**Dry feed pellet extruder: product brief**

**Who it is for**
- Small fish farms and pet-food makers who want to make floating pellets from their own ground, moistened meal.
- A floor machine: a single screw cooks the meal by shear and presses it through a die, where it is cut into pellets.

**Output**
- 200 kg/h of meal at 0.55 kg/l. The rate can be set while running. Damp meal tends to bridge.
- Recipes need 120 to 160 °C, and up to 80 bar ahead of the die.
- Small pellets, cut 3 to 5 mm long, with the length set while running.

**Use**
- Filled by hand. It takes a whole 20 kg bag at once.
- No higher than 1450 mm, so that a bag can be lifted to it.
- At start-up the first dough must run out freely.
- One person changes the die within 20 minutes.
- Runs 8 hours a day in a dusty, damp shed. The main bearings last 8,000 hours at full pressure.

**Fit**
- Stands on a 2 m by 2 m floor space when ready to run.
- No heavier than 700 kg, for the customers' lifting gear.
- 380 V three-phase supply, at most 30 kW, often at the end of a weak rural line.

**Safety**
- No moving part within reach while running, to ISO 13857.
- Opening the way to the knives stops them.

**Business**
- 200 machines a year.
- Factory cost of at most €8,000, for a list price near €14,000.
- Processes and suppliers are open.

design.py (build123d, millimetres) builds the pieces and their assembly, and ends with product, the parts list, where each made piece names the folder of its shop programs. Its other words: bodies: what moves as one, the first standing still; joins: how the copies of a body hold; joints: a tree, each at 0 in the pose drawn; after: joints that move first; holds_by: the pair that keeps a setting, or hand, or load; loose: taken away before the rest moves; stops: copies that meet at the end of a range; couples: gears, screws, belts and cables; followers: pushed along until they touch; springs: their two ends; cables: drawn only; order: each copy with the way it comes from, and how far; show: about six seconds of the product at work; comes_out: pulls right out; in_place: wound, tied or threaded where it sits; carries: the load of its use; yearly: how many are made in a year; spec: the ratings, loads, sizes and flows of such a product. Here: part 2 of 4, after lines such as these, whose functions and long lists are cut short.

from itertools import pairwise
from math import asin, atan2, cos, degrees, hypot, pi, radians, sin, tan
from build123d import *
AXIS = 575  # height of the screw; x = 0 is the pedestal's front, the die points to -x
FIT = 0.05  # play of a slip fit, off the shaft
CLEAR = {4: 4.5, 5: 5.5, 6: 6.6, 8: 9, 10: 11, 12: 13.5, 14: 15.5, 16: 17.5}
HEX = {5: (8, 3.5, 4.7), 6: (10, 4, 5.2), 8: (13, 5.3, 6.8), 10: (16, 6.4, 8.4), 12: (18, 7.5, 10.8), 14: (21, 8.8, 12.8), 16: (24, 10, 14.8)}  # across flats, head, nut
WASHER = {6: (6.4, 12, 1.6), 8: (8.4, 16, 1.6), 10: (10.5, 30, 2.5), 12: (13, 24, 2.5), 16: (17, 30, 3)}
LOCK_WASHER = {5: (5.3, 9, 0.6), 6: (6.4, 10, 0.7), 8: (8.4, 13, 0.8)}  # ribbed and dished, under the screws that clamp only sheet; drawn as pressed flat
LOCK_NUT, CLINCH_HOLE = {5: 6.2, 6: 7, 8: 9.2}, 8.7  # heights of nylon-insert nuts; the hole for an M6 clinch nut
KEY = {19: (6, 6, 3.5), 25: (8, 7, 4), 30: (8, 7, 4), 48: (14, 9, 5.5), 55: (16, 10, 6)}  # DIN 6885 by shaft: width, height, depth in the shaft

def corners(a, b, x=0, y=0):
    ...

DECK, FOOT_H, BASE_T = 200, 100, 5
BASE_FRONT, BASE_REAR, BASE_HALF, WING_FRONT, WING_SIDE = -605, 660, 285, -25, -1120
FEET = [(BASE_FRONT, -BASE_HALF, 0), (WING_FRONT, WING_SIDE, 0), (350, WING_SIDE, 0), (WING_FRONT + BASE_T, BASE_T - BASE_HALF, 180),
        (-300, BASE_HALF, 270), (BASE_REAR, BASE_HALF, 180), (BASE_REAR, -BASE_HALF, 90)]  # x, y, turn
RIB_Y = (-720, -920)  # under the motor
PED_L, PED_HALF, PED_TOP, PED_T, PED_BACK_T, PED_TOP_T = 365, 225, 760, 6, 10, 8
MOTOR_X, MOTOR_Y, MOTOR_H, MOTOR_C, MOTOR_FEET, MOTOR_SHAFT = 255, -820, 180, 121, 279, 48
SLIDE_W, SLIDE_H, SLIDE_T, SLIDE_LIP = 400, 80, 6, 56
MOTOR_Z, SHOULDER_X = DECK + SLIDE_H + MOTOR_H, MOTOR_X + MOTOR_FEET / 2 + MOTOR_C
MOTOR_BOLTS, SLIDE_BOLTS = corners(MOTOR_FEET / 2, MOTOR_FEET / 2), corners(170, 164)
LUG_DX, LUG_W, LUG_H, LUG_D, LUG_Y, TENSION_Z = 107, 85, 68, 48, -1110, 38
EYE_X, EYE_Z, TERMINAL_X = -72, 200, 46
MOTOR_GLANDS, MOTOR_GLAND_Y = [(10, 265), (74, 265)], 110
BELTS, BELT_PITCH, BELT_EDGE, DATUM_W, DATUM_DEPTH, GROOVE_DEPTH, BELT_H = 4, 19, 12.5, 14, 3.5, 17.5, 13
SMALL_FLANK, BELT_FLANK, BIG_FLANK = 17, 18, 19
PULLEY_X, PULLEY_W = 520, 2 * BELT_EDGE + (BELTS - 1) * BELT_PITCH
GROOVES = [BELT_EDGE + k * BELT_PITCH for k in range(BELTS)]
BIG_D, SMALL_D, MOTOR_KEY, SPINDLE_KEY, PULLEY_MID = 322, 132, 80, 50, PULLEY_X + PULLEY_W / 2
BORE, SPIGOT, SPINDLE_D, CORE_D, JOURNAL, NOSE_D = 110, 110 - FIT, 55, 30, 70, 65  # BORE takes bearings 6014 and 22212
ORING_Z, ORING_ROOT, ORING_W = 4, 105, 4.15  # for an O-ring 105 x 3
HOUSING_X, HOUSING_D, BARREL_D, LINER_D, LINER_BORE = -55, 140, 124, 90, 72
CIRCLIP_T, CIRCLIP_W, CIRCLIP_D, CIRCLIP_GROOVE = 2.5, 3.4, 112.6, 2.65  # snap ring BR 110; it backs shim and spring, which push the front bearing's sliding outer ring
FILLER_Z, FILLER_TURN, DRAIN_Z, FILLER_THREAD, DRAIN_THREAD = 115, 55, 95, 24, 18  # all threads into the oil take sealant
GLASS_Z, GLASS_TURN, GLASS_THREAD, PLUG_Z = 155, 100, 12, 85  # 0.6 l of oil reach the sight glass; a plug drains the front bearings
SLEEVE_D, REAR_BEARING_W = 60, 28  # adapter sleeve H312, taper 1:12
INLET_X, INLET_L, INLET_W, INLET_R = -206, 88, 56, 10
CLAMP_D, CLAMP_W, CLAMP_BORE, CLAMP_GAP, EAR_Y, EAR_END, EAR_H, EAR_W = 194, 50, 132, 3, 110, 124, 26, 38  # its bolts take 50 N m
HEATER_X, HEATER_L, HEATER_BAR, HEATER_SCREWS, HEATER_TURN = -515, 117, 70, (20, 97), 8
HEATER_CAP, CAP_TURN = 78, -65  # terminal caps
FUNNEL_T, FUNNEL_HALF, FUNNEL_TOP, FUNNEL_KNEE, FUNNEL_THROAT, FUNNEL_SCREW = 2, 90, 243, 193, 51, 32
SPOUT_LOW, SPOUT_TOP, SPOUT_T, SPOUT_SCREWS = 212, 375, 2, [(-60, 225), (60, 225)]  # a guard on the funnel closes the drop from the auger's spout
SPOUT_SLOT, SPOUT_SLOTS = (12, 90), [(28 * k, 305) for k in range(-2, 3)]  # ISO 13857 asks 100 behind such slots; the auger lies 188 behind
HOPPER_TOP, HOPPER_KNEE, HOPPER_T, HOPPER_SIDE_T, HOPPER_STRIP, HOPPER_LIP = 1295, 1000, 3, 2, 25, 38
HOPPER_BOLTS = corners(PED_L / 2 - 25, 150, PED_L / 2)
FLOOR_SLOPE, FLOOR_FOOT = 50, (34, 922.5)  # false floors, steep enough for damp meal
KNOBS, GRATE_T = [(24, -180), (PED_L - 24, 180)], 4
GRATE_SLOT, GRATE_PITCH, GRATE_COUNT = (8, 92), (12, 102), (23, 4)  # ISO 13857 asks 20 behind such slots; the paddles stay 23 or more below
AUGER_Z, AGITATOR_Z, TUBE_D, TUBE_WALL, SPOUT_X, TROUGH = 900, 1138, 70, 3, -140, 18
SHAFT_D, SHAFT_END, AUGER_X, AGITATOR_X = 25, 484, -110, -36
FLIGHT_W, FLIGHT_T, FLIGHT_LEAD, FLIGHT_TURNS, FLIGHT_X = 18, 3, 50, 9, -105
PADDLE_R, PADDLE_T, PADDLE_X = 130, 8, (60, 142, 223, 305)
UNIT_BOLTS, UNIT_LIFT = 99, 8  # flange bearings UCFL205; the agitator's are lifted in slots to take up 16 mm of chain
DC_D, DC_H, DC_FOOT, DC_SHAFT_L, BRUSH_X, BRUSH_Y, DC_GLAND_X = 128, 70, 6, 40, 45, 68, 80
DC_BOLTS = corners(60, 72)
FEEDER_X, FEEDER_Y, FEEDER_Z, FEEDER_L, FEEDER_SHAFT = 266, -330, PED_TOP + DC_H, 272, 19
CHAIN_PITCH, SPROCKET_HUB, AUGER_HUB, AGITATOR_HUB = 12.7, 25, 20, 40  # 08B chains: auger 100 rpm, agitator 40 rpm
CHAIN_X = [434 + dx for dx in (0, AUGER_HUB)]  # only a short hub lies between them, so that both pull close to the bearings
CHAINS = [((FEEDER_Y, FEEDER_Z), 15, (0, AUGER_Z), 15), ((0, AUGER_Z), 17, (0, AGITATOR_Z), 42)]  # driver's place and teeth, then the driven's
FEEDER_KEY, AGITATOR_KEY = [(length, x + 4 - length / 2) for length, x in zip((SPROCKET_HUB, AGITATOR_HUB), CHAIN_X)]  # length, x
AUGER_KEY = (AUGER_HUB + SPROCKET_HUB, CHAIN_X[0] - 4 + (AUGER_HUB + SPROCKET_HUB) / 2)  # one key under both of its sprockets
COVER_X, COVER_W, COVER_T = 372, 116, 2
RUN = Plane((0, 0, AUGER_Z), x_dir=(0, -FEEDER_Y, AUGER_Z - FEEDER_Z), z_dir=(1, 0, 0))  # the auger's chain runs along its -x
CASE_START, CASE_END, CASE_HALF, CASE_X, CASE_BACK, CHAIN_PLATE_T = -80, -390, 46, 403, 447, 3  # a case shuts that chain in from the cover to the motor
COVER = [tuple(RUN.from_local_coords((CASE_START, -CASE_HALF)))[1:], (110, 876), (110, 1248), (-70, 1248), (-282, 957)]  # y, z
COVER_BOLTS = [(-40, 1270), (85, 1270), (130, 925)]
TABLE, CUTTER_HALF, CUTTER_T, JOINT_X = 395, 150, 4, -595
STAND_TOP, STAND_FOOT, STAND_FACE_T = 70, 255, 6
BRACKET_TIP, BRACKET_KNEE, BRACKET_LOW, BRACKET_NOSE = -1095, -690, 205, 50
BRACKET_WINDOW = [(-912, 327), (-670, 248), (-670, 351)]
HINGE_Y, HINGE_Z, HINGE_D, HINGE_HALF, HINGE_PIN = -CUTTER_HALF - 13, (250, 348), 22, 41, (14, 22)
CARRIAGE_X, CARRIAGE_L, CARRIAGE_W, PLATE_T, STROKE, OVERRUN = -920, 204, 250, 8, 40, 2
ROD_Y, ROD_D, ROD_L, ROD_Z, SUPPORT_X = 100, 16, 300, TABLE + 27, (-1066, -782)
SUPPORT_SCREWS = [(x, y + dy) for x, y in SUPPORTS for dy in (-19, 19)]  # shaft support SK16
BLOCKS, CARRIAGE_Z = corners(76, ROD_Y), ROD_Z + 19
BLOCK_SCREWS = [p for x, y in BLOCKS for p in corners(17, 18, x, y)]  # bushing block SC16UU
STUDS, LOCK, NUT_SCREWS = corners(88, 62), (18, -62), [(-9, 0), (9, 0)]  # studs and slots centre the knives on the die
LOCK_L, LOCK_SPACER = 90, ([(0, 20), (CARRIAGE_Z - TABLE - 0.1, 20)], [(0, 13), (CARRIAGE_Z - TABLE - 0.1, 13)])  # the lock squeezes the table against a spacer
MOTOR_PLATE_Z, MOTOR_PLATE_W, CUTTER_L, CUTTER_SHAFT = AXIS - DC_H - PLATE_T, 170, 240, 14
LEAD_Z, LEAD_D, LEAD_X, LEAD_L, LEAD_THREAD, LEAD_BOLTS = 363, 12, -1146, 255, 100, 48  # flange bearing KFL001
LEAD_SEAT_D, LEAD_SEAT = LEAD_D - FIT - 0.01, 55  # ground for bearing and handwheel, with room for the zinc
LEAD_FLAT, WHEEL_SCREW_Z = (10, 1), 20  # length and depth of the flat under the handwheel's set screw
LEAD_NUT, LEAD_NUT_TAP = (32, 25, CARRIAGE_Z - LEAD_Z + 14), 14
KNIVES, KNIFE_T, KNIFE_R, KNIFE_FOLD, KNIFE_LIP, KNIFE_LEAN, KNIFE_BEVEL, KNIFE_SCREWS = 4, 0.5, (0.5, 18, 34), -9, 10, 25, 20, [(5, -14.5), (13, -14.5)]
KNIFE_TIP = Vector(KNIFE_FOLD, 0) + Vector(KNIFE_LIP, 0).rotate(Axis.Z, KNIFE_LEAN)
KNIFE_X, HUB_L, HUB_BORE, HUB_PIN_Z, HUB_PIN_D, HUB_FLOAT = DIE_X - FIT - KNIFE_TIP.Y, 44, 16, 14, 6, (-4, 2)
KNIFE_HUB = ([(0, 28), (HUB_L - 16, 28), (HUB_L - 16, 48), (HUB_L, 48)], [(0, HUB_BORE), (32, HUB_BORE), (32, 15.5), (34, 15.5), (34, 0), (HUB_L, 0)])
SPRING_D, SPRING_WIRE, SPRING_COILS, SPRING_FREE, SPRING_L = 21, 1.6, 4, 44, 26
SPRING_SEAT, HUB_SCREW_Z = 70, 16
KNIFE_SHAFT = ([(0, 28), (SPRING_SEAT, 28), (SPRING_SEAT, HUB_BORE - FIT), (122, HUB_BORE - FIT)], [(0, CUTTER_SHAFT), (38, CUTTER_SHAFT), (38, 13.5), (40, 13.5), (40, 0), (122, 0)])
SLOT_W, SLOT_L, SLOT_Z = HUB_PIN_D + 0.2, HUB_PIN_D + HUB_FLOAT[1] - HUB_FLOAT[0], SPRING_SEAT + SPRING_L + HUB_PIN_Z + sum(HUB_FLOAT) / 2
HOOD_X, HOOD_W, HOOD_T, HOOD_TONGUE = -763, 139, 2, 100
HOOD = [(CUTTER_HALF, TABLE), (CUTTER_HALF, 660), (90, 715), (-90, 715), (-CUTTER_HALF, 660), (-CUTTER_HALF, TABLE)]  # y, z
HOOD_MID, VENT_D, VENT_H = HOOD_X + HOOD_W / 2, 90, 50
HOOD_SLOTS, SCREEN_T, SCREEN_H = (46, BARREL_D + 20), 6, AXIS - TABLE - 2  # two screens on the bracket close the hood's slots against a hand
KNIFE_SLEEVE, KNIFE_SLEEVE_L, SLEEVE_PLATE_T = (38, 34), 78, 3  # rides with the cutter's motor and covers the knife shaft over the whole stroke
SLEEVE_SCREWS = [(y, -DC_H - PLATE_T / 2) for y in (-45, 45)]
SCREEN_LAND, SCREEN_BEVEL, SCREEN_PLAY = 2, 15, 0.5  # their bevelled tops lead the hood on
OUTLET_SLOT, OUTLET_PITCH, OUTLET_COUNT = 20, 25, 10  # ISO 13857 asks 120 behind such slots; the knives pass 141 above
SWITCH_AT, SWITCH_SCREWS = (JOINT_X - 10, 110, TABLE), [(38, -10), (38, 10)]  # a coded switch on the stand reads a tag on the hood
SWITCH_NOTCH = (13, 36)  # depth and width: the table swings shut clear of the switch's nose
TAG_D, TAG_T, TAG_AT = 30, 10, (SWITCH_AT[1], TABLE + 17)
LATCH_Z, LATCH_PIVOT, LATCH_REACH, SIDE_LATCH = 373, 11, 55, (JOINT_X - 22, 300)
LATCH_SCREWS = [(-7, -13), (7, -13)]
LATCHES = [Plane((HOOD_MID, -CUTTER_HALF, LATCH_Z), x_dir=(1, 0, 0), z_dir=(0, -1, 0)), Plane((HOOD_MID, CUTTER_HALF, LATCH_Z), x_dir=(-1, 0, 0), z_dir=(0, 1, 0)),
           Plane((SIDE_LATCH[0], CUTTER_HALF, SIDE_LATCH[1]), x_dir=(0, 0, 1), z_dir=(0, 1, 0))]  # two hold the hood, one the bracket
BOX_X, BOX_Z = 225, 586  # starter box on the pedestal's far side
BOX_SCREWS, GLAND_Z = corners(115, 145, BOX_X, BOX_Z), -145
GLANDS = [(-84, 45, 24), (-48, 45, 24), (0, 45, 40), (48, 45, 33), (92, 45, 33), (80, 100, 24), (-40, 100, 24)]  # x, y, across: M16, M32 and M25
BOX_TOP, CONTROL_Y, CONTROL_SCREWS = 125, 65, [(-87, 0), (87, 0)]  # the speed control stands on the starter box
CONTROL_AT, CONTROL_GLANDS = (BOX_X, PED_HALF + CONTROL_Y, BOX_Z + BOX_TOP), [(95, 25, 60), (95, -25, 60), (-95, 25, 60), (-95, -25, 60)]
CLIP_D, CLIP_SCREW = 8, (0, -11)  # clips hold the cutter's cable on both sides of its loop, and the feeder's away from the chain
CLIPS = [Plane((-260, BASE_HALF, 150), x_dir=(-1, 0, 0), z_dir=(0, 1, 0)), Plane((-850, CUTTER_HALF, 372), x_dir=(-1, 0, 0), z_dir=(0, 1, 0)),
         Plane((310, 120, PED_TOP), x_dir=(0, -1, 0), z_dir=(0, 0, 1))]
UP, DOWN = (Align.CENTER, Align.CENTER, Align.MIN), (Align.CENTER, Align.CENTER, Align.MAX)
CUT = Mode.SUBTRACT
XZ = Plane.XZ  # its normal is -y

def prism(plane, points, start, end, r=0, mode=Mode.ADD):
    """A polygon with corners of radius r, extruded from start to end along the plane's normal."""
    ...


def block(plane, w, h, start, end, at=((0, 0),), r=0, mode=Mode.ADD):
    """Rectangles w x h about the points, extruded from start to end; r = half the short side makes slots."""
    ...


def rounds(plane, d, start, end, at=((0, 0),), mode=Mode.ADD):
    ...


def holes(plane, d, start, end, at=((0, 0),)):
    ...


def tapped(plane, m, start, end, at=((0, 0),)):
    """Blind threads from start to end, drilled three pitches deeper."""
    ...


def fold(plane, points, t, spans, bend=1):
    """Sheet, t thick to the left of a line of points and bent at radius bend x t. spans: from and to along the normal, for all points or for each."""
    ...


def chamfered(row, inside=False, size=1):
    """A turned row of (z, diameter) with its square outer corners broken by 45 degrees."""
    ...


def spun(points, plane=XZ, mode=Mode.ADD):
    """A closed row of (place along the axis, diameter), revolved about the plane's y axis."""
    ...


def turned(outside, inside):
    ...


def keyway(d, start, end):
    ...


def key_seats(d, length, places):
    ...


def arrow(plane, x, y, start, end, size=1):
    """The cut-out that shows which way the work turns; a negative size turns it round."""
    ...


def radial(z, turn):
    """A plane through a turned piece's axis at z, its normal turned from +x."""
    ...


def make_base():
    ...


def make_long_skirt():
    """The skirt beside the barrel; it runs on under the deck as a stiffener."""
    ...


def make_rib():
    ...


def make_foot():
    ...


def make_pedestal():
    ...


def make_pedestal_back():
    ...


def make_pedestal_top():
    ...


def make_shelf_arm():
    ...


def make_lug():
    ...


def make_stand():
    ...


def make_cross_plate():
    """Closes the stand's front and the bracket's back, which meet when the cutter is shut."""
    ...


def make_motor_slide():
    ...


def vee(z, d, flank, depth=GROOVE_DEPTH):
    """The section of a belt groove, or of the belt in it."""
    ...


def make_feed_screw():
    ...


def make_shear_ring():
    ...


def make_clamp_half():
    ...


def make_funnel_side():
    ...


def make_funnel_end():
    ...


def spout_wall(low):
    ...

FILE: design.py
def make_spout_front():
    with BuildPart() as front:
        spout_wall(SPOUT_LOW)
        block(Plane.YZ, *SPOUT_SLOT, 0, SPOUT_T, SPOUT_SLOTS, SPOUT_SLOT[0] / 2, CUT)
    return front.part


def make_spout_back():
    """It ends above the funnel, so that the guard slides on over the spout."""
    with BuildPart() as back:
        spout_wall(FUNNEL_TOP + 1)
        holes(Plane.YZ, TUBE_D + 4, 0, SPOUT_T, [(0, AUGER_Z - AXIS)])
    return back.part

# Feeder
def unit_bolts(z):
    return [(-UNIT_BOLTS / 2, z), (UNIT_BOLTS / 2, z)]


def hopper_end():
    t, w, inner = HOPPER_T, PED_HALF, PED_HALF - 4 * HOPPER_T
    fold(Plane.XY, [(HOPPER_STRIP, w), (0, w), (0, -w), (HOPPER_STRIP, -w)], t, (PED_TOP + 3 * t, HOPPER_TOP - 3 * t))
    fold(XZ, [(HOPPER_LIP, HOPPER_TOP), (0, HOPPER_TOP), (0, PED_TOP), (HOPPER_LIP, PED_TOP)], t, (-inner, inner))
    holes(Plane.XY, CLEAR[8], PED_TOP, PED_TOP + t, HOPPER_BOLTS[:2])
    holes(Plane.XY, CLINCH_HOLE, HOPPER_TOP - t, HOPPER_TOP, KNOBS[:1])
    level = AGITATOR_Z + UNIT_LIFT / 2
    for d, at in ((SHAFT_D + 1, [(0, level)]), (CLEAR[14], unit_bolts(level))):
        block(Plane.YZ, d, d + UNIT_LIFT, 0, t, at, d / 2, CUT)


def make_hopper_front():
    with BuildPart() as front:
        hopper_end()
        holes(Plane.YZ, TUBE_D + 0.4, 0, HOPPER_T, [(0, AUGER_Z)])
    return front.part


def make_hopper_back():
    with BuildPart() as back:
        hopper_end()
        holes(Plane.YZ, SHAFT_D + 1, 0, HOPPER_T, [(0, AUGER_Z)])
        holes(Plane.YZ, CLEAR[14], 0, HOPPER_T, unit_bolts(AUGER_Z))
        holes(Plane.YZ, CLINCH_HOLE, 0, HOPPER_T, [(-y, z) for y, z in COVER_BOLTS])
    return back.part


def make_hopper_side():
    y, half = PED_HALF - 2 * HOPPER_T, PED_L / 2 - HOPPER_T
    low, knee = (TUBE_D / 2 - 6, AUGER_Z + TROUGH), (y, HOPPER_KNEE)
    with BuildPart() as side:
        fold(Plane.YZ, [low, knee, (y, HOPPER_TOP)], HOPPER_SIDE_T, (-half, half))
        holes(Plane((0, *low), x_dir=(1, 0, 0), z_dir=Vector(1, 0, 0).cross(Vector(0, *knee) - Vector(0, *low))), 4, 0, HOPPER_SIDE_T, [(0, 40)])  # vents the hollow under the false floor
    return side.part


def make_hopper_floor():
    """Its lower edge is the x axis."""
    width = (PED_HALF - 2 * HOPPER_T - HOPPER_SIDE_T - FLOOR_FOOT[0]) / cos(radians(FLOOR_SLOPE))
    with BuildPart() as floor:
        block(Plane.XY, PED_L - 2 * HOPPER_T, width, 0, HOPPER_SIDE_T, [(0, width / 2)])
    return floor.part


TUBE_L = PED_L - HOPPER_T - SPOUT_X


def make_auger_tube():
    with BuildPart() as tube:
        rounds(Plane.XY, TUBE_D, 0, TUBE_L)
        holes(Plane.XY, TUBE_D - 2 * TUBE_WALL, 0, TUBE_L)
        block(Plane.XY, TUBE_D, TUBE_D, HOPPER_T - SPOUT_X, TUBE_L, [(TROUGH + TUBE_D / 2, 0)], mode=CUT)
    return tube.part


def make_grate():
    with BuildPart() as grate:
        block(Plane.XY, PED_L - 12, 2 * PED_HALF - 8, 0, GRATE_T, [(PED_L / 2, 0)], 6)
        with BuildSketch(), Locations((PED_L / 2, 0)), GridLocations(*GRATE_PITCH, *GRATE_COUNT):
            SlotOverall(*reversed(GRATE_SLOT), rotation=90)
        extrude(amount=GRATE_T, mode=CUT)
        holes(Plane.XY, CLEAR[6], 0, GRATE_T, KNOBS)
    return grate.part


def make_auger_shaft():
    with BuildPart() as shaft:
        rounds(Plane.XY, SHAFT_D - FIT, 0, SHAFT_END - AUGER_X)
        key_seats(SHAFT_D, AUGER_KEY[0], [AUGER_KEY[1] - AUGER_X])
    return shaft.part


FLIGHT_R = (SHAFT_D + FLIGHT_W) / 2


def make_flight():
    with BuildPart() as flight:
        with BuildLine():
            Helix(FLIGHT_LEAD, FLIGHT_LEAD * FLIGHT_TURNS, FLIGHT_R)
        with BuildSketch(XZ), Locations((FLIGHT_R, 0)):
            Rectangle(FLIGHT_W, FLIGHT_T)
        sweep(is_frenet=True)
    return flight.part


def make_agitator_shaft():
    with BuildPart() as shaft:
        rounds(Plane.XY, SHAFT_D - FIT, 0, SHAFT_END - AGITATOR_X)
        key_seats(SHAFT_D, AGITATOR_KEY[0], [AGITATOR_KEY[1] - AGITATOR_X])
    return shaft.part


def make_paddle():
    half = [((SHAFT_D - FIT) / 2, 15), (PADDLE_R - 25, 15), (PADDLE_R - 25, 45), (PADDLE_R, 45)]
    with BuildPart() as paddle:
        prism(XZ, half + [(r, -z) for r, z in reversed(half)], -PADDLE_T / 2, PADDLE_T / 2, 3)
    return paddle.part


def make_cover_band():
    (side, top), reach, slope = COVER[2], PED_L - COVER_X, Vector(0, *COVER[3]) - Vector(0, *COVER[4])
    with BuildPart() as band:
        fold(Plane.YZ, COVER, COVER_T, (0, COVER_W))
        fold(XZ, [(reach, top + 34), (reach, top - COVER_T), (1, top - COVER_T)], COVER_T, (-COVER_BOLTS[1][0] - 20, -COVER_BOLTS[0][0] + 20))
        fold(Plane.XY, [(reach, side + 34), (reach, side - COVER_T), (1, side - COVER_T)], COVER_T, (COVER_BOLTS[2][1] - 30, COVER_BOLTS[2][1] + 30))
        holes(Plane.YZ, CLEAR[6], reach, reach + COVER_T, COVER_BOLTS)
        arrow(Plane((COVER_W / 2, *COVER[3]), x_dir=slope, z_dir=Vector(1, 0, 0).cross(slope)), -180, 0, -COVER_T, 0, -0.6)
    return band.part


def make_cover_back():
    with BuildPart() as back:
        prism(Plane.YZ, [*COVER, tuple(RUN.from_local_coords((CASE_START, 8)))[1:]], 0, COVER_T, 2 * COVER_T)
    return back.part


def make_cover_wall():
    """Closes the cover under its slanted wing."""
    a, b = (RUN.to_local_coords(Vector(0, *p)) for p in COVER[3:])
    top = a.Y + (b - a).Y / (b - a).X * (CASE_START - a.X) - COVER_T * (b - a).length / abs((b - a).X)
    notch, back, low = CASE_HALF - COVER_T, COVER_X + COVER_W, COVER_T - CASE_HALF
    with BuildPart() as wall:
        prism(Plane.YZ, [(notch, COVER_X), (top, COVER_X), (top, back), (low, back), (low, CASE_BACK - COVER_T), (notch, CASE_BACK - COVER_T)], CASE_START, CASE_START + COVER_T)
    return wall.part


def make_chain_case():
    t, w, end = COVER_T, CASE_HALF, CASE_END + 2 * COVER_T
    with BuildPart() as case:
        fold(Plane.YZ, [(w, CASE_X), (w, CASE_BACK), (-w, CASE_BACK), (-w, CASE_X)], t, (end, CASE_START))
        fold(XZ, [(end + 1, CASE_BACK), (CASE_END, CASE_BACK), (CASE_END, CASE_X)], t, (2 * t - w, w - 2 * t))
    return case.part

def make_chain_plate():
    """Closes the case from the front; its foot is welded to the hopper, and the motor's shaft passes through a slot."""
    t, w, foot = CHAIN_PLATE_T, CASE_HALF - COVER_T - 1, CASE_START - 1
    with BuildPart() as plate:
        fold(XZ, [(foot, PED_L), (foot, CASE_X + t), (CASE_END + 2 * COVER_T, CASE_X + t)], t, (-w, w))
        block(Plane.XY, FEEDER_SHAFT + 18, FEEDER_SHAFT + 6, CASE_X, CASE_X + t, [(-hypot(FEEDER_Y, AUGER_Z - FEEDER_Z), 0)], FEEDER_SHAFT / 2 + 3, CUT)
    return plate.part


# Cutter
def make_bracket():
    t, w, nose = CUTTER_T, CUTTER_HALF, TABLE - BRACKET_NOSE
    full, short, top = (BRACKET_TIP + 2 * t, JOINT_X), (BRACKET_KNEE, JOINT_X), (TABLE - t, TABLE)
    with BuildPart() as bracket:
        fold(Plane.YZ, [(w, BRACKET_LOW), (w, nose), (w, TABLE), (-w, TABLE), (-w, nose), (-w, BRACKET_LOW)], t, [short, full, full, full, full, short])
        fold(XZ, [(full[0] + 1, TABLE), (BRACKET_TIP, TABLE), (BRACKET_TIP, nose)], t, (2 * t - w, w - 2 * t))
        block(Plane.XY, 2 * t, t, nose, TABLE - 2 * t, [(BRACKET_TIP + t, side * (w - t / 2)) for side in (-1, 1)])
        block(Plane.XY, t, 2 * (w - t) - 1, nose, TABLE - 2 * t, [(BRACKET_TIP + t / 2, 0)])
        prism(XZ, BRACKET_WINDOW, -w, w, 11, CUT)
        outlet = [(HOOD_MID, OUTLET_PITCH * (k - (OUTLET_COUNT - 1) / 2)) for k in range(OUTLET_COUNT)]
        block(Plane.XY, HOOD_W - 30, OUTLET_SLOT, *top, outlet, 4, CUT)  # the pellets fall through here
        block(Plane.XY, t, 31.5, *top, corners((HOOD_W + HOOD_T) / 2, HOOD_TONGUE, HOOD_MID), mode=CUT)
        run, middle = STROKE + 6 + OVERRUN, CARRIAGE_X + (OVERRUN - STROKE - 6) / 2  # the lead nut meets its slot's end before the knife hub has used its float
        block(Plane.XY, LEAD_NUT[0] + run, LEAD_NUT[1] + 4, *top, [(middle, 0)], 2, CUT)
        block(Plane.XY, 14 + run, CLEAR[8], *top, [(middle + LOCK[0], LOCK[1])], 1, CUT)
        block(Plane.XY, 2 * SWITCH_NOTCH[0], SWITCH_NOTCH[1], *top, [(JOINT_X, SWITCH_AT[1])], 2, CUT)
        holes(Plane.XY, CLEAR[5], *top, SUPPORT_SCREWS)
        for wall in LATCHES:
            holes(wall, 4, -t, 0, LATCH_SCREWS)
        holes(CLIPS[1], 4, -t, 0, [CLIP_SCREW])
        holes(Plane.YZ, LEAD_D + 2, BRACKET_TIP, BRACKET_TIP + t, [(0, LEAD_Z)])
        holes(Plane.YZ, CLEAR[6], BRACKET_TIP, BRACKET_TIP + t, [(-LEAD_BOLTS / 2, LEAD_Z), (LEAD_BOLTS / 2, LEAD_Z)])
    return bracket.part

def make_carriage():
    with BuildPart() as plate:
        block(Plane.XY, CARRIAGE_L, CARRIAGE_W, 0, PLATE_T, r=4)
        holes(Plane.XY, CLEAR[5], 0, PLATE_T, BLOCK_SCREWS)
        holes(Plane.XY, CLEAR[6], 0, PLATE_T, NUT_SCREWS)
        holes(Plane.XY, CLEAR[10], 0, PLATE_T, STUDS)
        holes(Plane.XY, CLEAR[8], 0, PLATE_T, [LOCK])
    return plate.part


def make_lock_spacer():
    with BuildPart() as spacer:
        spun(LOCK_SPACER[0] + LOCK_SPACER[1][::-1])
    return spacer.part


def make_motor_plate():
    with BuildPart() as plate:
        back, front = CARRIAGE_L / 2 + 2, CUTTER_L / 2  # flush with the motor's face, for the sleeve's plate
        block(Plane.XY, back + front, MOTOR_PLATE_W, 0, PLATE_T, [((front - back) / 2, 0)], 4)
        tapped(Plane.YZ, 4, front, front - 8, [(y, PLATE_T / 2) for y, _ in SLEEVE_SCREWS])
        block(Plane.XY, CLEAR[10], CLEAR[10] + 6, 0, PLATE_T, STUDS, CLEAR[10] / 2, CUT)
        holes(Plane.XY, 6, 0, PLATE_T, DC_BOLTS)
    return plate.part


def make_sleeve_plate():
    low, high = -DC_H - PLATE_T - 6, KNIFE_SLEEVE[0] / 2 + 6
    with BuildPart() as plate:
        block(Plane.YZ, 110, high - low, 0, SLEEVE_PLATE_T, [(0, (high + low) / 2)], 4)
        holes(Plane.YZ, KNIFE_SLEEVE[1], 0, SLEEVE_PLATE_T)
        holes(Plane.YZ, CLEAR[4], 0, SLEEVE_PLATE_T, SLEEVE_SCREWS)
    return plate.part


def make_knife_sleeve():
    d, bore = KNIFE_SLEEVE
    with BuildPart() as sleeve:
        rounds(Plane.XY, d, 0, KNIFE_SLEEVE_L)
        holes(Plane.XY, bore, 0, KNIFE_SLEEVE_L)
        holes(radial(SPRING_X - SPRING_SEAT + HUB_SCREW_Z - CUTTER_FACE - SLEEVE_PLATE_T, 0), 7, 0, d)  # for the hub screw and its key
    return sleeve.part


def make_lead_nut():
    with BuildPart() as nut:
        Box(*LEAD_NUT, align=DOWN)
        holes(Plane.YZ, LEAD_D, -LEAD_NUT[0], LEAD_NUT[0], [(0, LEAD_Z - CARRIAGE_Z)])
        tapped(Plane.XY, 6, 0, -LEAD_NUT_TAP, NUT_SCREWS)
    return nut.part


def make_lead_screw():
    with BuildPart() as screw:
        rounds(Plane.XY, LEAD_SEAT_D, 0, LEAD_SEAT)
        rounds(Plane.XY, LEAD_D, LEAD_SEAT, LEAD_L)
        chamfer([screw.edges().sort_by(Axis.Z)[k] for k in (0, -1)], 1)
        block(Plane.YZ, LEAD_D, LEAD_FLAT[0], LEAD_D / 2 - LEAD_FLAT[1], LEAD_D, [(0, WHEEL_SCREW_Z)], mode=CUT)
    return screw.part


HUB_HOLES = [(x * cos(a) - y * sin(a), x * sin(a) + y * cos(a)) for a in (2 * pi * k / KNIVES for k in range(KNIVES)) for x, y in KNIFE_SCREWS]


def make_knife_shaft():
    with BuildPart() as shaft:
        turned(*KNIFE_SHAFT)
        holes(radial(HUB_SCREW_Z, 0), 6, 0, HUB_L)
        block(Plane.YZ, SLOT_W, SLOT_L, -HUB_BORE, HUB_BORE, [(0, SLOT_Z)], SLOT_W / 2, CUT)
    return shaft.part


def make_knife_spring():
    with BuildPart() as spring:
        rounds(Plane.XY, SPRING_D, 0, SPRING_L)
        holes(Plane.XY, SPRING_D - 2 * SPRING_WIRE, 0, SPRING_L)
    return spring.part


def make_knife_hub():
    with BuildPart() as hub:
        turned(*KNIFE_HUB)
        holes(radial(HUB_PIN_Z, 0), HUB_PIN_D, -HUB_L, HUB_L)
        tapped(Plane.XY, 4, HUB_L, HUB_L - 9, HUB_HOLES)
    return hub.part


def make_knife(ground=True):
    """The lip leans toward the die and is bevelled on that side, which leaves 5 degrees of clearance behind the edge."""
    (inner, edge, outer), land = KNIFE_R, KNIFE_T / tan(radians(KNIFE_BEVEL))
    lip = Plane(Plane.YZ * Pos(KNIFE_TIP) * Rot(0, 0, KNIFE_LEAN))
    with BuildPart() as knife:
        fold(Plane.YZ, [(KNIFE_FOLD - 10, 0), (KNIFE_FOLD, 0), (KNIFE_TIP.X, KNIFE_TIP.Y)], KNIFE_T, [(inner, outer), (inner, outer), (edge, outer)], 4)
        holes(Plane.XY, CLEAR[4], 0, KNIFE_T, KNIFE_SCREWS)
        if ground:
            prism(lip, [(0, 0), (0, 2 * KNIFE_T), (-2 * land, 2 * KNIFE_T)], inner, outer, mode=CUT)
    return knife.part


def make_hood_band():
    with BuildPart() as band:
        fold(Plane.YZ, HOOD, HOOD_T, (0, HOOD_W))
        with BuildSketch(Plane.XY.offset(HOOD[2][1])), Locations((HOOD_W / 2, 0)):  # slots under the vent, too narrow for a finger
            with GridLocations(15, 0, 5, 1):
                Rectangle(10, VENT_D)
            Circle(VENT_D / 2 - 5, mode=Mode.INTERSECT)
        extrude(amount=-HOOD_T, mode=CUT)
    return band.part


def hood_wall(gap):
    """An end of the hood: two tapered tongues stand in the bracket, and a slot lets it lift off."""
    with BuildSketch(Plane.YZ) as wall:
        Polygon(*HOOD, align=None)
        fillet(wall.vertices().filter_by_position(Axis.Y, AXIS, 2 * AXIS), 2 * HOOD_T)
        with Locations((-HOOD_TONGUE, TABLE), (HOOD_TONGUE, TABLE)):
            Polygon((-15, 0), (-15, -4), (-9, -16), (9, -16), (15, -4), (15, 0), align=None)
        with Locations((0, TABLE)):
            SlotCenterToCenter(2 * (AXIS - TABLE), gap, rotation=90, mode=CUT)
    extrude(wall.sketch, HOOD_T, dir=(1, 0, 0))


def make_hood_front():
    with BuildPart() as front:
        hood_wall(HOOD_SLOTS[0])
        arrow(Plane.YZ, 0, 672, 0, HOOD_T, -1)
    return front.part


def make_hood_back():
    with BuildPart() as back:
        hood_wall(HOOD_SLOTS[1])
        holes(Plane.YZ, CLEAR[5], 0, HOOD_T, [TAG_AT])
    return back.part


def screen(gap, ground):
    """It lies flat, its foot on the x axis and the face that leads the hood upward."""
    ramp = (SCREEN_T - SCREEN_LAND) / tan(radians(SCREEN_BEVEL))
    with BuildPart() as plate:
        block(Plane.XY, gap + 16, SCREEN_H, 0, SCREEN_T, [(0, SCREEN_H / 2)])
        holes(Plane.XY, gap, 0, SCREEN_T, [(0, AXIS - TABLE)])
        if ground:
            prism(Plane.YZ, [(SCREEN_H, SCREEN_LAND), (SCREEN_H, SCREEN_T), (SCREEN_H - ramp, SCREEN_T)], -gap, gap, mode=CUT)
    return plate.part


def make_front_screen(ground=True):
    return screen(HOOD_SLOTS[0], ground)


def make_back_screen(ground=True):
    return screen(HOOD_SLOTS[1], ground)


def make_vent():
    with BuildPart() as vent:
        rounds(Plane.XY, VENT_D, 0, VENT_H)
        holes(Plane.XY, VENT_D - 4, 0, VENT_H)
    return vent.part


# Bought parts
def hexagon(m, height):
    with BuildSketch() as flats:
        RegularPolygon(HEX[m][0] / 2, 6, major_radius=False)
    extrude(flats.sketch, height)


def make_bolt(m, length):
    with BuildPart() as bolt:
        hexagon(m, HEX[m][1])
        rounds(Plane.XY, m, -length, 0)
    return bolt.part


def make_nut(m):
    with BuildPart() as nut:
        hexagon(m, HEX[m][2])
        holes(Plane.XY, m, 0, HEX[m][2])
    return nut.part


def make_lock_nut(m):
    with BuildPart() as nut:
        hexagon(m, HEX[m][2])
        rounds(Plane.XY, HEX[m][0] - 0.6, 0, LOCK_NUT[m])
        holes(Plane.XY, m, 0, LOCK_NUT[m])
    return nut.part


def make_clinch_nut():
    with BuildPart() as nut:
        spun([(-0.9, 6), (-0.9, CLINCH_HOLE), (0, CLINCH_HOLE), (0, 11), (4, 11), (4, 6)])
    return nut.part


def make_screw(m, length, head=0, height=0):
    """A socket or pan head screw, or without a head a set screw."""
    with BuildPart() as screw:
        rounds(Plane.XY, m, -length, 0)
        if head:
            rounds(Plane.XY, head, 0, height)
            fillet(screw.edges().sort_by(Axis.Z)[-1], height / (8 if height == m else 2))
        with BuildSketch(Plane.XY.offset(height)):
            RegularPolygon(m * (0.4 if head else 0.25), 6, major_radius=False)
        extrude(amount=-m * 0.35, mode=CUT)
    return screw.part


def make_coach_bolt():
    """DIN 603 M8; its square neck runs in the table's slot."""
    with BuildPart() as bolt:
        spun([(-LOCK_L, 0), (-LOCK_L, 8), (0, 8), (0, 20), (1.5, 20), (4, 13), (4.8, 0)])
        block(Plane.XY, 8.4, 8.4, -4.5, 0)
    return bolt.part


def make_stud(m, length):
    with BuildPart() as stud:
        rounds(Plane.XY, m, -length, 0)
    return stud.part


def make_ring(bore, d, width, c=0):
    with BuildPart() as ring:
        rounds(Plane.XY, d, 0, width)
        if bore:
            holes(Plane.XY, bore, 0, width)
        if c:
            chamfer(ring.edges().filter_by(GeomType.CIRCLE), c)
    return ring.part


def make_oring():
    with BuildPart() as ring:
        Torus(ORING_ROOT / 2 + 1.5, 1.5)
    return ring.part


def make_circlip():
    with BuildPart() as clip:
        rounds(Plane.XY, CIRCLIP_D, 0, CIRCLIP_T)
        holes(Plane.XY, CIRCLIP_D - 2 * CIRCLIP_W, 0, CIRCLIP_T)
        block(Plane.XY, CIRCLIP_D, 14, 0, CIRCLIP_T, [(CIRCLIP_D / 2, 0)], mode=CUT)
    return clip.part


TAPER = [(0, SLEEVE_D + REAR_BEARING_W / 12), (REAR_BEARING_W, SLEEVE_D)]


def make_rear_bearing_inner():
    with BuildPart() as ring:
        spun([*TAPER, (REAR_BEARING_W, 84), (0, 84)])
    return ring.part


def make_adapter_sleeve():
    """Its nut draws the slit cone into the bearing, which makes the ring tight and grips the spindle."""
    w, bore = REAR_BEARING_W, SPINDLE_D - FIT
    with BuildPart() as sleeve:
        spun([(-2, bore), (-2, TAPER[0][1]), *TAPER, (w, 80), (w + 13, 80), (w + 13, SLEEVE_D), (w + 17, SLEEVE_D), (w + 17, bore)])
        block(Plane.XY, SLEEVE_D, 3, -2, w, [(SLEEVE_D / 2, 0)], mode=CUT)
        for turn in range(0, 360, 90):  # notches for the spanner
            block(Plane.XY.rotated((0, 0, turn)), 6, 7, w, w + 13, [(40, 0)], mode=CUT)
    return sleeve.part


def make_pulley(d, flank, bush, recess):
    """Its origin is the middle of the bush's seat."""
    (cone, length), half = bush, PULLEY_W / 2
    with BuildPart() as pulley:
        spun(chamfered([(-half, d), (half, d)]) + [(half, recess), (length / 2, recess), *reversed(bush_cone(bush)), (-length / 2, recess), (-half, recess)])
        for z in GROOVES:
            spun(vee(z - half, d, flank), mode=CUT)
        if recess > 2 * cone:  # a large pulley has a web
            for side in (-1, 1):
                spun([(side * 10, 1.4 * cone), (side * 10, recess), (side * half, recess), (side * half, 1.4 * cone)], mode=CUT)
    return pulley.part


def bush_cone(bush):
    cone, length = bush
    return [(-length / 2, cone - 2 * length * tan(radians(4))), (length / 2, cone)]


def make_taper_bush(bush, d, bore):
    """Two screws in the seam draw the slit cone into its pulley; they are drawn as sockets in the bush."""
    cone, length = bush
    with BuildPart() as taper:
        spun([*bush_cone(bush), (length / 2, bore), (-length / 2, bore)])
        keyway(d, -length / 2, length / 2)
        block(Plane.XY, cone, 2, -length / 2, length / 2, [(-cone / 2, 0)], mode=CUT)
        holes(Plane.XY, cone / 7, 0, length / 2, [(0, -cone / 2 + 2), (0, cone / 2 - 2)])
    return taper.part


def make_key(d, length):
    w, h, depth = KEY[d]
    with BuildPart() as key:
        block(Plane.YZ, w, length, d / 2 - depth, d / 2 - depth + h, r=w / 2)
    return key.part


ALONG_X = Plane(x_dir=(0, 0, 1), z_dir=(0, 1, 0), origin=(0, 0, 0))  # spun() about the x axis


def make_main_motor():
    """Its origin is on the axis, midway between the feet."""
    nose = SHOULDER_X - MOTOR_X
    with BuildPart() as motor:
        spun([(-405, 0), (-405, 296), (-400, 312), (-362, 364), (-350, 370), (-270, 370), (-266, 378), (-166, 378), (-166, 310), (178, 310),
              (178, 350), (205, 350), (238, 270), (238, 130), (nose - 1, 110), (nose - 1, MOTOR_SHAFT + 0.2), (nose - 60, MOTOR_SHAFT + 0.2), (nose - 60, 0)], ALONG_X)
        for turn in [*range(-42, 43, 7), *range(138, 223, 7), 62, 72, 82, 98, 108, 118]:  # cooling fins
            prism(Plane.XY.rotated((turn, 0, 0)), [(-166, 150), (178, 150), (178, 174), (160, 186), (-166, 186)] if turn % 180 < 60 or turn % 180 > 120
                  else [(-166, 150), (178, 150), (160, 180), (-166, 180)], -2.5, 2.5)
        for side in (-1, 1):  # feet with their ribs, and the pads for side-mounted boxes
            block(Plane.XY, 350, 72, -MOTOR_H, 22 - MOTOR_H, [(0, side * 141)], 6)
            prism(Plane.YZ, [(side * 85, -125), (side * 105, -165), (side * 122, -165), (side * 128, -85)], -160, 160)
            for x in (-100, -75, 75, 100):
                prism(Plane.YZ, [(side * 110, -160), (side * 170, -160), (side * 125, -85)], x - 4, x + 4)
            pad = Plane((0, 0, 0), x_dir=(1, 0, 0), z_dir=(0, side * 0.64, 0.77))
            block(pad, 290, 52, 150, 184, r=10)
            block(pad, 130, 30, 184, 188, [(-20, 0)], 4)
        split(bisect_by=Plane.XY.offset(-MOTOR_H))
        holes(Plane.XY, 14.5, -MOTOR_H, 22 - MOTOR_H, MOTOR_BOLTS)
        block(Plane.XY, 135, 140, 150, 238, [(TERMINAL_X, 0)], 14)  # terminal box and lid
        block(Plane.XY, 160, 170, 238, 296, [(TERMINAL_X, 0)], 14)
        with BuildSketch(Plane.XY.offset(296)), Locations((TERMINAL_X, 0)):
            RectangleRounded(190, 200, 26)
        extrude(amount=16, taper=35)
        rounds(XZ, 34, -MOTOR_GLAND_Y, -80, MOTOR_GLANDS)
        rounds(Plane.XY, 40, 150, EYE_Z, [(EYE_X, 0)])
        holes(Plane.XY, 16, EYE_Z - 30, EYE_Z, [(EYE_X, 0)])
        with BuildSketch(Plane.YZ.offset(-405)):  # the fan cowl's grille
            with GridLocations(36, 15, 8, 19):
                Rectangle(32, 9)
            Circle(141, mode=Mode.INTERSECT)
            Rectangle(84, 84, mode=CUT)
            with GridLocations(0, 15, 1, 5):
                Rectangle(66, 9)
            Rectangle(26, 26, mode=CUT)
        extrude(amount=25, mode=CUT)
    return motor.part


def make_motor_shaft(d, length, inside, key=0, key_at=0):
    """From the shoulder; keyed to DIN 6885, or with a flat for a set screw."""
    with BuildPart() as shaft:
        rounds(Plane.XY, d, -inside, length)
        if key:
            key_seats(d, key, [key_at])
        else:
            block(Plane.XY, 2, d, 8, length, [(d / 2, 0)], mode=CUT)
    return shaft.part

def make_dc_motor(length, shaft):
    """Its origin is on the axis, over the middle of the foot."""
    h, d = length / 2, DC_D
    with BuildPart() as motor:
        spun([(-h, 0), (-h, d - 16), (8 - h, d + 2), (66 - h, d + 2), (66 - h, d - 2), (h - 32, d - 2), (h - 32, d), (h - 8, d), (h, d - 18), (h, shaft + 0.2),
              (h - 30, shaft + 0.2), (h - 30, 0)], ALONG_X)
        block(Plane.XY, 142, 164, -DC_H, DC_FOOT - DC_H, r=6)
        block(Plane.XY, 130, 60, -DC_H, 14 - DC_H)
        holes(Plane.XY, CLEAR[6], -DC_H, DC_FOOT - DC_H, DC_BOLTS)
        rounds(XZ, 22, -BRUSH_Y, BRUSH_Y, [(BRUSH_X - h, 0)])  # brush caps
        rounds(XZ, 16, -BRUSH_Y, 0, [(DC_GLAND_X - h, 0)])  # cable gland
        rounds(Plane.XY, 9, 0, d / 2 + 4, [(25 - h, 0), (105 - h, 0)])
        with BuildSketch(Plane.YZ.offset(-h)), PolarLocations(34, 12):  # air slots
            SlotOverall(32, 7)
        extrude(amount=8, mode=CUT)
    return motor.part


def make_eye_bolt():
    """DIN 580 M16."""
    with BuildPart() as eye:
        with Locations(XZ * Pos(0, 38)):
            Torus(24.5, 7)
        rounds(Plane.XY, 34, 0, 13)
        rounds(Plane.XY, 16, -27, 0)
    return eye.part


def loop(r0, r1, span):
    """The path of a belt or chain from a wheel at the origin to one at x = span, from the first wheel's far side."""
    lean = asin((r0 - r1) / span)
    a, b = Vector(sin(lean), cos(lean)), Vector(sin(lean), -cos(lean))
    far = Vector(span, 0)
    return [Edge.make_three_point_arc((-r0, 0), Vector(-1, 1).normalized() * r0, a * r0), Edge.make_line(a * r0, far + a * r1),
            Edge.make_three_point_arc(far + a * r1, (span + r1, 0), far + b * r1), Edge.make_line(far + b * r1, b * r0),
            Edge.make_three_point_arc(b * r0, Vector(-1, -1).normalized() * r0, (-r0, 0))]


def make_belt():
    with BuildPart() as belt:
        with BuildSketch(XZ):
            Polygon(*[(-d / 2, z) for z, d in vee(0, BIG_D, BELT_FLANK, BELT_H)], align=None)
        sweep(path=Wire(loop(BIG_D / 2, SMALL_D / 2, hypot(MOTOR_Y, MOTOR_Z - AXIS))))
    return belt.part


def pitch_radius(teeth):
    return teeth * CHAIN_PITCH / (2 * pi)


def bearing_of(a, b):
    """The turn about x, from straight up, of the way from a to b (y, z)."""
    return degrees(atan2(a[0] - b[0], b[1] - a[1]))


def make_chain(a, teeth_a, b, teeth_b):
    r0, r1, span = pitch_radius(teeth_a), pitch_radius(teeth_b), hypot(b[0] - a[0], b[1] - a[1])
    path = Wire(loop(r0, r1, span))
    links = 2 * round(path.length / CHAIN_PITCH / 2)
    plates = Face(Wire(loop(r0 + 5.5, r1 + 5.5, span)), [Wire(loop(r0 - 5.5, r1 - 5.5, span))])
    with BuildPart() as chain:
        for z in (-7, 4):
            extrude(plates.moved(Pos(0, 0, z)), 3, dir=(0, 0, 1))
        rounds(Plane.XY, 8.5, -4, 4, [tuple(path @ (k / links))[:2] for k in range(links)])
    return chain.part


def make_sprocket(teeth, bore, phase, hub):
    r = pitch_radius(teeth)
    with BuildPart() as sprocket:
        with BuildSketch(Plane.XY.offset(-3.6)):
            Circle(r + 4)
            with PolarLocations(r, teeth, phase):
                Circle(4.5, mode=CUT)
                Polygon((-2, -4), (5, -7), (5, 7), (-2, 4), align=None, mode=CUT)
        extrude(amount=7.2)
        rounds(Plane.XY, 48, 4 - hub, 0)
        holes(Plane.XY, bore, -hub, 4)
        keyway(bore, -hub, 4)
        holes(radial(-11, 0), 6, 0, 24)
    return sprocket.part


def make_bearing_unit(length, bolts, hole, d, thick, height, seat):
    """The housing of a two-bolt flange bearing."""
    with BuildPart() as unit:
        with BuildSketch():
            add(Face(Wire(loop(d / 2, (length - bolts) / 2, bolts / 2))).rotate(Axis.Z, 90))
            mirror(about=Plane.XZ)
        extrude(amount=thick)
        rounds(Plane.XY, d - 4, 0, height)
        fillet(unit.edges().sort_by(Axis.Z)[-1], 3)
        holes(Plane.XY, seat, 0, height)
        holes(Plane.XY, hole, 0, height, [(0, -bolts / 2), (0, bolts / 2)])
    return unit.part


def make_collar(bore, d, length, m):
    """A flange bearing's inner ring, with the thread of its set screw."""
    with BuildPart() as ring:
        rounds(Plane.XY, d, 2, length)
        holes(Plane.XY, bore, 0, length)
        holes(radial(length - m / 2 - 1, 0), m, 0, d)
    return ring.part


def make_heater_half(side):
    """Preheats the cooking zone; screws pass through one bar into the other half's."""
    with BuildPart() as band:
        rounds(Plane.XY, BARREL_D + 8, 0, HEATER_L)
        block(Plane.XY, 7, 2 * HEATER_BAR + 9, 4, HEATER_L - 4, [(4.5, 0)], 2)
        block(radial(HEATER_L / 2, CAP_TURN * side), 30, 20, BARREL_D / 2, HEATER_CAP, r=3)
        holes(Plane.XY, BARREL_D, 0, HEATER_L)
        holes(Plane.YZ, CLEAR[4], 0, 8, [(HEATER_BAR, z) for z in HEATER_SCREWS])
        holes(Plane.YZ, 4, 0, 8, [(-HEATER_BAR, z) for z in HEATER_SCREWS])
        split(bisect_by=Plane.YZ.offset(1))
    return band.part


def make_filler():
    with BuildPart() as filler:
        rounds(Plane.XY, 16, -FILLER_THREAD, 0)
        rounds(Plane.XY, 24, 0, 30)
        block(Plane.XY, 32, 32, 30, 50, r=4)
    return filler.part


def make_drain_cock():
    with BuildPart() as cock:
        rounds(Plane.XY, 12, -DRAIN_THREAD, 0)
        rounds(Plane.XY, 18, 0, 44)
        rounds(Plane.YZ, 14, -16, 66, [(0, 30)])
    return cock.part


def make_sight_glass():
    with BuildPart() as glass:
        hexagon(16, 8)
        rounds(Plane.XY, 20, -GLASS_THREAD, 0)
        holes(Plane.XY, 14, -GLASS_THREAD, 4)
        holes(Plane.XY, 16, 7, 8)
    return glass.part

def make_grate_screw():
    """A smooth round head that takes a key."""
    with BuildPart() as screw:
        spun([(-16, 0), (-16, 6), (0, 6), (0, 28), (9, 28), (12, 22), (12, 0)])
        with BuildSketch(Plane.XY.offset(12)):
            RegularPolygon(2.5, 6, major_radius=False)
        extrude(amount=-5, mode=CUT)
    return screw.part


def make_hinge_half(pin):
    """The lower half carries the pin; each has a land that is welded on."""
    way = -1 if pin else 1
    with BuildPart() as half:
        spun([(0, 0), (0, HINGE_D), (way * (HINGE_HALF - 6), HINGE_D), (way * HINGE_HALF, 8), (way * HINGE_HALF, 0)])
        block(Plane.XY, 9, 8, 0, way * (HINGE_HALF - 6), [(-way * 5.5, -CUTTER_HALF - HINGE_Y - 4)])
        rounds(Plane.XY, HINGE_PIN[0] - 0.1 * pin, 0, HINGE_PIN[1] + 2 * (not pin), mode=Mode.ADD if pin else CUT)
    return half.part


def make_latch_base():
    """The latch's parts lie on the wall z = 0 and reach along y."""
    with BuildPart() as base:
        block(Plane.XY, 26, 28, 0, 2, [(0, -5)], 3)
        holes(Plane.XY, CLEAR[4], 0, 2, LATCH_SCREWS)
        block(Plane.XY, 14, 12, 2, LATCH_PIVOT + 5)
        holes(Plane.YZ, 5.1, -7, 7, [(0, LATCH_PIVOT)])
    return base.part


def make_latch_lever():
    bar = (LATCH_REACH, LATCH_PIVOT - 1.5)  # past centre
    with BuildPart() as lever:
        rounds(Plane.YZ, 5, -11, 11, [(0, LATCH_PIVOT), bar])
        for x in (-11, 7.2):
            prism(Plane.YZ, [(-4, 7), (LATCH_REACH + 9, 6), (LATCH_REACH + 9, 18), (LATCH_REACH - 12, 18), (LATCH_REACH - 20, 13), (-4, 15)], x, x + 3.8, 2)
        block(Plane.XY, 22, 6, 14, 17, [(0, LATCH_REACH + 6)])
        block(Plane.XY, 10, 46, 14, 17, [(0, LATCH_REACH + 28)])
    return lever.part


def make_latch_grip():
    with BuildPart() as grip:
        block(XZ, 15, 8, -LATCH_REACH - 56, -LATCH_REACH - 10, [(0, 15.5)], 4)
        block(Plane.XY, 9.92, 46, 14, 17, [(0, LATCH_REACH + 28)], mode=CUT)  # tight on the lever
    return grip.part


def make_latch_keeper():
    with BuildPart() as keeper:
        block(Plane.XY, 30, 28, 0, 2, [(0, LATCH_REACH - 8)], 3)
        block(Plane.XY, 13, 20, 2, LATCH_PIVOT - 4, [(0, LATCH_REACH - 6)])
        prism(Plane.YZ, [(LATCH_REACH - 16, 2), (LATCH_REACH - 2.5, 2), (LATCH_REACH - 2.5, 12), (LATCH_REACH - 4, 14), (LATCH_REACH - 16, 14)], -6.5, 6.5)
    return keeper.part


def make_rod_support():
    rise = ROD_Z - TABLE
    with BuildPart() as support:
        block(Plane.XY, 16, 48, 0, 8)
        block(Plane.XY, 16, 25, 8, 44)
        holes(Plane.YZ, ROD_D, -8, 8, [(0, rise)])
        block(Plane.XY, 16, 1.5, rise, 44, mode=CUT)
        holes(Plane.XY, CLEAR[5], 0, 8, [(0, -19), (0, 19)])
        holes(XZ, 4, -13, 0, [(0, 39.5)])
        holes(XZ, CLEAR[4], 0, 13, [(0, 39.5)])
        holes(XZ, 7.6, 8, 13, [(0, 39.5)])
    return support.part


def make_bushing_block():
    top = CARRIAGE_Z - ROD_Z
    with BuildPart() as bushing:
        prism(Plane.YZ, [(-25, top), (-25, -13), (-18, -19.5), (18, -19.5), (25, -13), (25, top)], -22, 22)
        holes(Plane.YZ, ROD_D + FIT, -22, 22)
        holes(Plane.XY, 5, top - 12, top, corners(17, 18))
    return bushing.part


def make_handwheel():
    with BuildPart() as wheel:
        with Locations((0, 0, 7)):
            Torus(43, 7)
        rounds(Plane.XY, 26, 2, 26)
        with Locations((0, 0, 7)), PolarLocations(25, 4, 45):
            Box(32, 11, 7)
        holes(Plane.XY, LEAD_D, 0, 26)
        holes(radial(WHEEL_SCREW_Z, 0), 5, 0, 14)
    return wheel.part


def make_starter():
    with BuildPart() as box:
        block(XZ, 256, 320, -3, 0, r=6)
        block(XZ, 250, 2 * BOX_TOP, -153, -3, r=6)
        holes(Plane.XY, 5, BOX_TOP - 12, BOX_TOP, [(x, CONTROL_Y) for x, _ in CONTROL_SCREWS])
        holes(XZ, CLEAR[6], -3, 0, [(x - BOX_X, z - BOX_Z) for x, z in BOX_SCREWS])
        rounds(XZ, 26, -168, -153, [(x, z) for x in (-70, 0, 70) for z in (10, 60)])  # start and stop buttons
        rounds(XZ, 44, -178, -153, [(0, -65)])  # emergency stop
        for x, y, d in GLANDS:
            rounds(Plane.XY, d, GLAND_Z, -BOX_TOP, [(x, y)])
    return box.part


def make_speed_control():
    with BuildPart() as control:
        block(Plane.XY, 190, 90, 0, 2, r=4)
        block(Plane.XY, 160, 90, 2, 110, r=4)
        holes(Plane.XY, CLEAR[5], 0, 2, CONTROL_SCREWS)
        rounds(XZ, 26, -60, -45, [(-40, 60), (40, 60)])  # a knob for the feeder, one for the cutter
        for x, y, z in CONTROL_GLANDS:
            rounds(Plane.YZ, 18, 0, x, [(y, z)])
    return control.part


def make_hood_switch():
    """Its origin is under the reading face, on the face that it lies on."""
    with BuildPart() as switch:
        block(Plane.XY, 55, 30, 0, 30, [(27.5, 0)], 2)
        rounds(Plane.YZ, 14, 55, 70, [(0, 15)])
        holes(Plane.XY, CLEAR[4], 0, 30, SWITCH_SCREWS)
    return switch.part


def make_earth_lug():
    with BuildPart() as lug:
        rounds(XZ, 12, -2, 0)
        block(XZ, 7, 20, -2, 0, [(0, 10)])
        rounds(Plane.XY, 7, 14, 26, [(0, 4)])
        holes(XZ, CLEAR[6], -2, 0)
    return lug.part


def make_cable_clip():
    with BuildPart() as clip:
        rounds(Plane.YZ, CLIP_D + 2, -6, 6, [(0, CLIP_D / 2 + 1)])
        block(Plane.XY, 12, 17, 0, 2, [(0, -8.5)])
        holes(Plane.YZ, CLIP_D, -6, 6, [(0, CLIP_D / 2 + 1)])
        holes(Plane.XY, CLEAR[4], 0, 2, [CLIP_SCREW])
    return clip.part


# Places
X, Y, Z, BACK_X, BACK_Y, BACK_Z = (1, 0, 0), (0, 1, 0), (0, 0, 1), (-1, 0, 0), (0, -1, 0), (0, 0, -1)


def along(x, y=0, z=AXIS, turn=0, way=X):
    """A turned piece with its z along x and its x upward."""
    return Plane((x, y, z), x_dir=Z, z_dir=way).location * Rot(0, 0, turn)


def facing(x, y, z, way):
    return Plane((x, y, z), z_dir=way).location


def on_circle(x, points, way):
    return [facing(x, -v, AXIS + u, way) for u, v in points]


def side_of(place, r, turn=0):
    """A screw that points at the axis of a placed piece, from radius r."""
    return place * Rot(0, 0, turn) * Pos(r, 0, 0) * Rot(0, 90, 0)


SPROCKETS = [(CHAIN_X[k], *c[i], c[i + 1], bearing_of(c[2 - i], c[i])) for k, c in enumerate(CHAINS) for i in (0, 2)]  # x, y, z, teeth, phase
HUBS = [(SPROCKET_HUB, 1), (AUGER_HUB, -1), (SPROCKET_HUB, -1), (AGITATOR_HUB, 1)]  # length, and the way that the teeth's side looks
UNITS, AUGER_BEARING = [along(0, 0, AGITATOR_Z, way=BACK_X), along(PED_L, 0, AGITATOR_Z)], along(PED_L, 0, AUGER_Z)
UNIT_HOLES = [(x, y, z, way) for x, level, way in ((0, AGITATOR_Z, -1), (PED_L, AGITATOR_Z, 1), (PED_L, AUGER_Z, 1)) for y, z in unit_bolts(level)]
FUNNEL_SEATS = [side_of(along(INLET_X + dx), BARREL_D / 2 + FUNNEL_T, turn) for turn in (45, -45) for dx in (-FUNNEL_SCREW, FUNNEL_SCREW)]
SPOUT_SEATS = [(INLET_X + x, side, AXIS + z) for side in (1, -1) for x, z in SPOUT_SCREWS]
SLIDE_FACE, PLATE_TOP, EAR_SEAT = MOTOR_Y - SLIDE_W / 2, CARRIAGE_Z + PLATE_T, CLAMP_GAP + EAR_H + WASHER[12][2]
FEEDER_FACE, CUTTER_FACE, HUB_X = FEEDER_X + FEEDER_L / 2, CARRIAGE_X + CUTTER_L / 2, KNIFE_X - HUB_L
SPRING_X, LOCK_X, HOOD_BACK = HUB_X - SPRING_L, CARRIAGE_X + LOCK[0], HOOD_X + HOOD_W

if __name__ == "__main__":
    foot, rib, arm, lug, cross_plate, paddle, knife = make_foot(), make_rib(), make_shelf_arm(), make_lug(), make_cross_plate(), make_paddle(), make_knife()
    feed_screw, shear_ring, clamp_half, belt = make_feed_screw(), make_shear_ring(), make_clamp_half(), make_belt()
    funnel_side, funnel_end, hopper_side, hopper_floor = make_funnel_side(), make_funnel_end(), make_hopper_side(), make_hopper_floor()
    washer12, washer16, nut10, nut12, nut16 = make_ring(*WASHER[12]), make_ring(*WASHER[16]), make_nut(10), make_nut(12), make_nut(16)
    lock5, lock6, lock8 = (make_ring(*sizes) for sizes in LOCK_WASHER.values())
    sprockets = [along(x, y, z, way=(way, 0, 0)) * make_sprocket(teeth, SHAFT_D if y == 0 else FEEDER_SHAFT, way * phase, hub)
                 for (x, y, z, teeth, phase), (hub, way) in zip(SPROCKETS, HUBS)]
    assembly = Compound(children=[
        Pos(0, 0, 0) * make_base(),  # Base-1
        Pos(0, -BASE_HALF, 0) * make_long_skirt(),  # Long skirt-1
        *[Pos(0, y, 0) * rib for y in RIB_Y],  # Rib
        *[Pos(x, y, 0) * Rot(0, 0, turn) * foot for x, y, turn in FEET],  # Foot
        Pos(0, 0, 0) * make_pedestal(),  # Pedestal-1
        Pos(PED_L, 0, 0) * make_pedestal_back(),  # Pedestal back-1
        Pos(0, 0, PED_TOP) * make_pedestal_top(),  # Pedestal top-1
        *[Pos(FEEDER_X + x, -PED_HALF, PED_TOP) * arm for x, _ in DC_BOLTS[::2]],  # Shelf arm
        *[Pos(MOTOR_X + dx, LUG_Y, DECK) * lug for dx in (-LUG_DX, LUG_DX)],  # Lug
        Pos(JOINT_X, 0, 0) * make_stand(),  # Stand-1
        *[Pos(x, 0, 0) * cross_plate for x in (JOINT_X, JOINT_X - STAND_FACE_T)],  # Cross plate

        Pos(MOTOR_X, MOTOR_Y, DECK) * make_motor_slide(),  # Motor slide-1
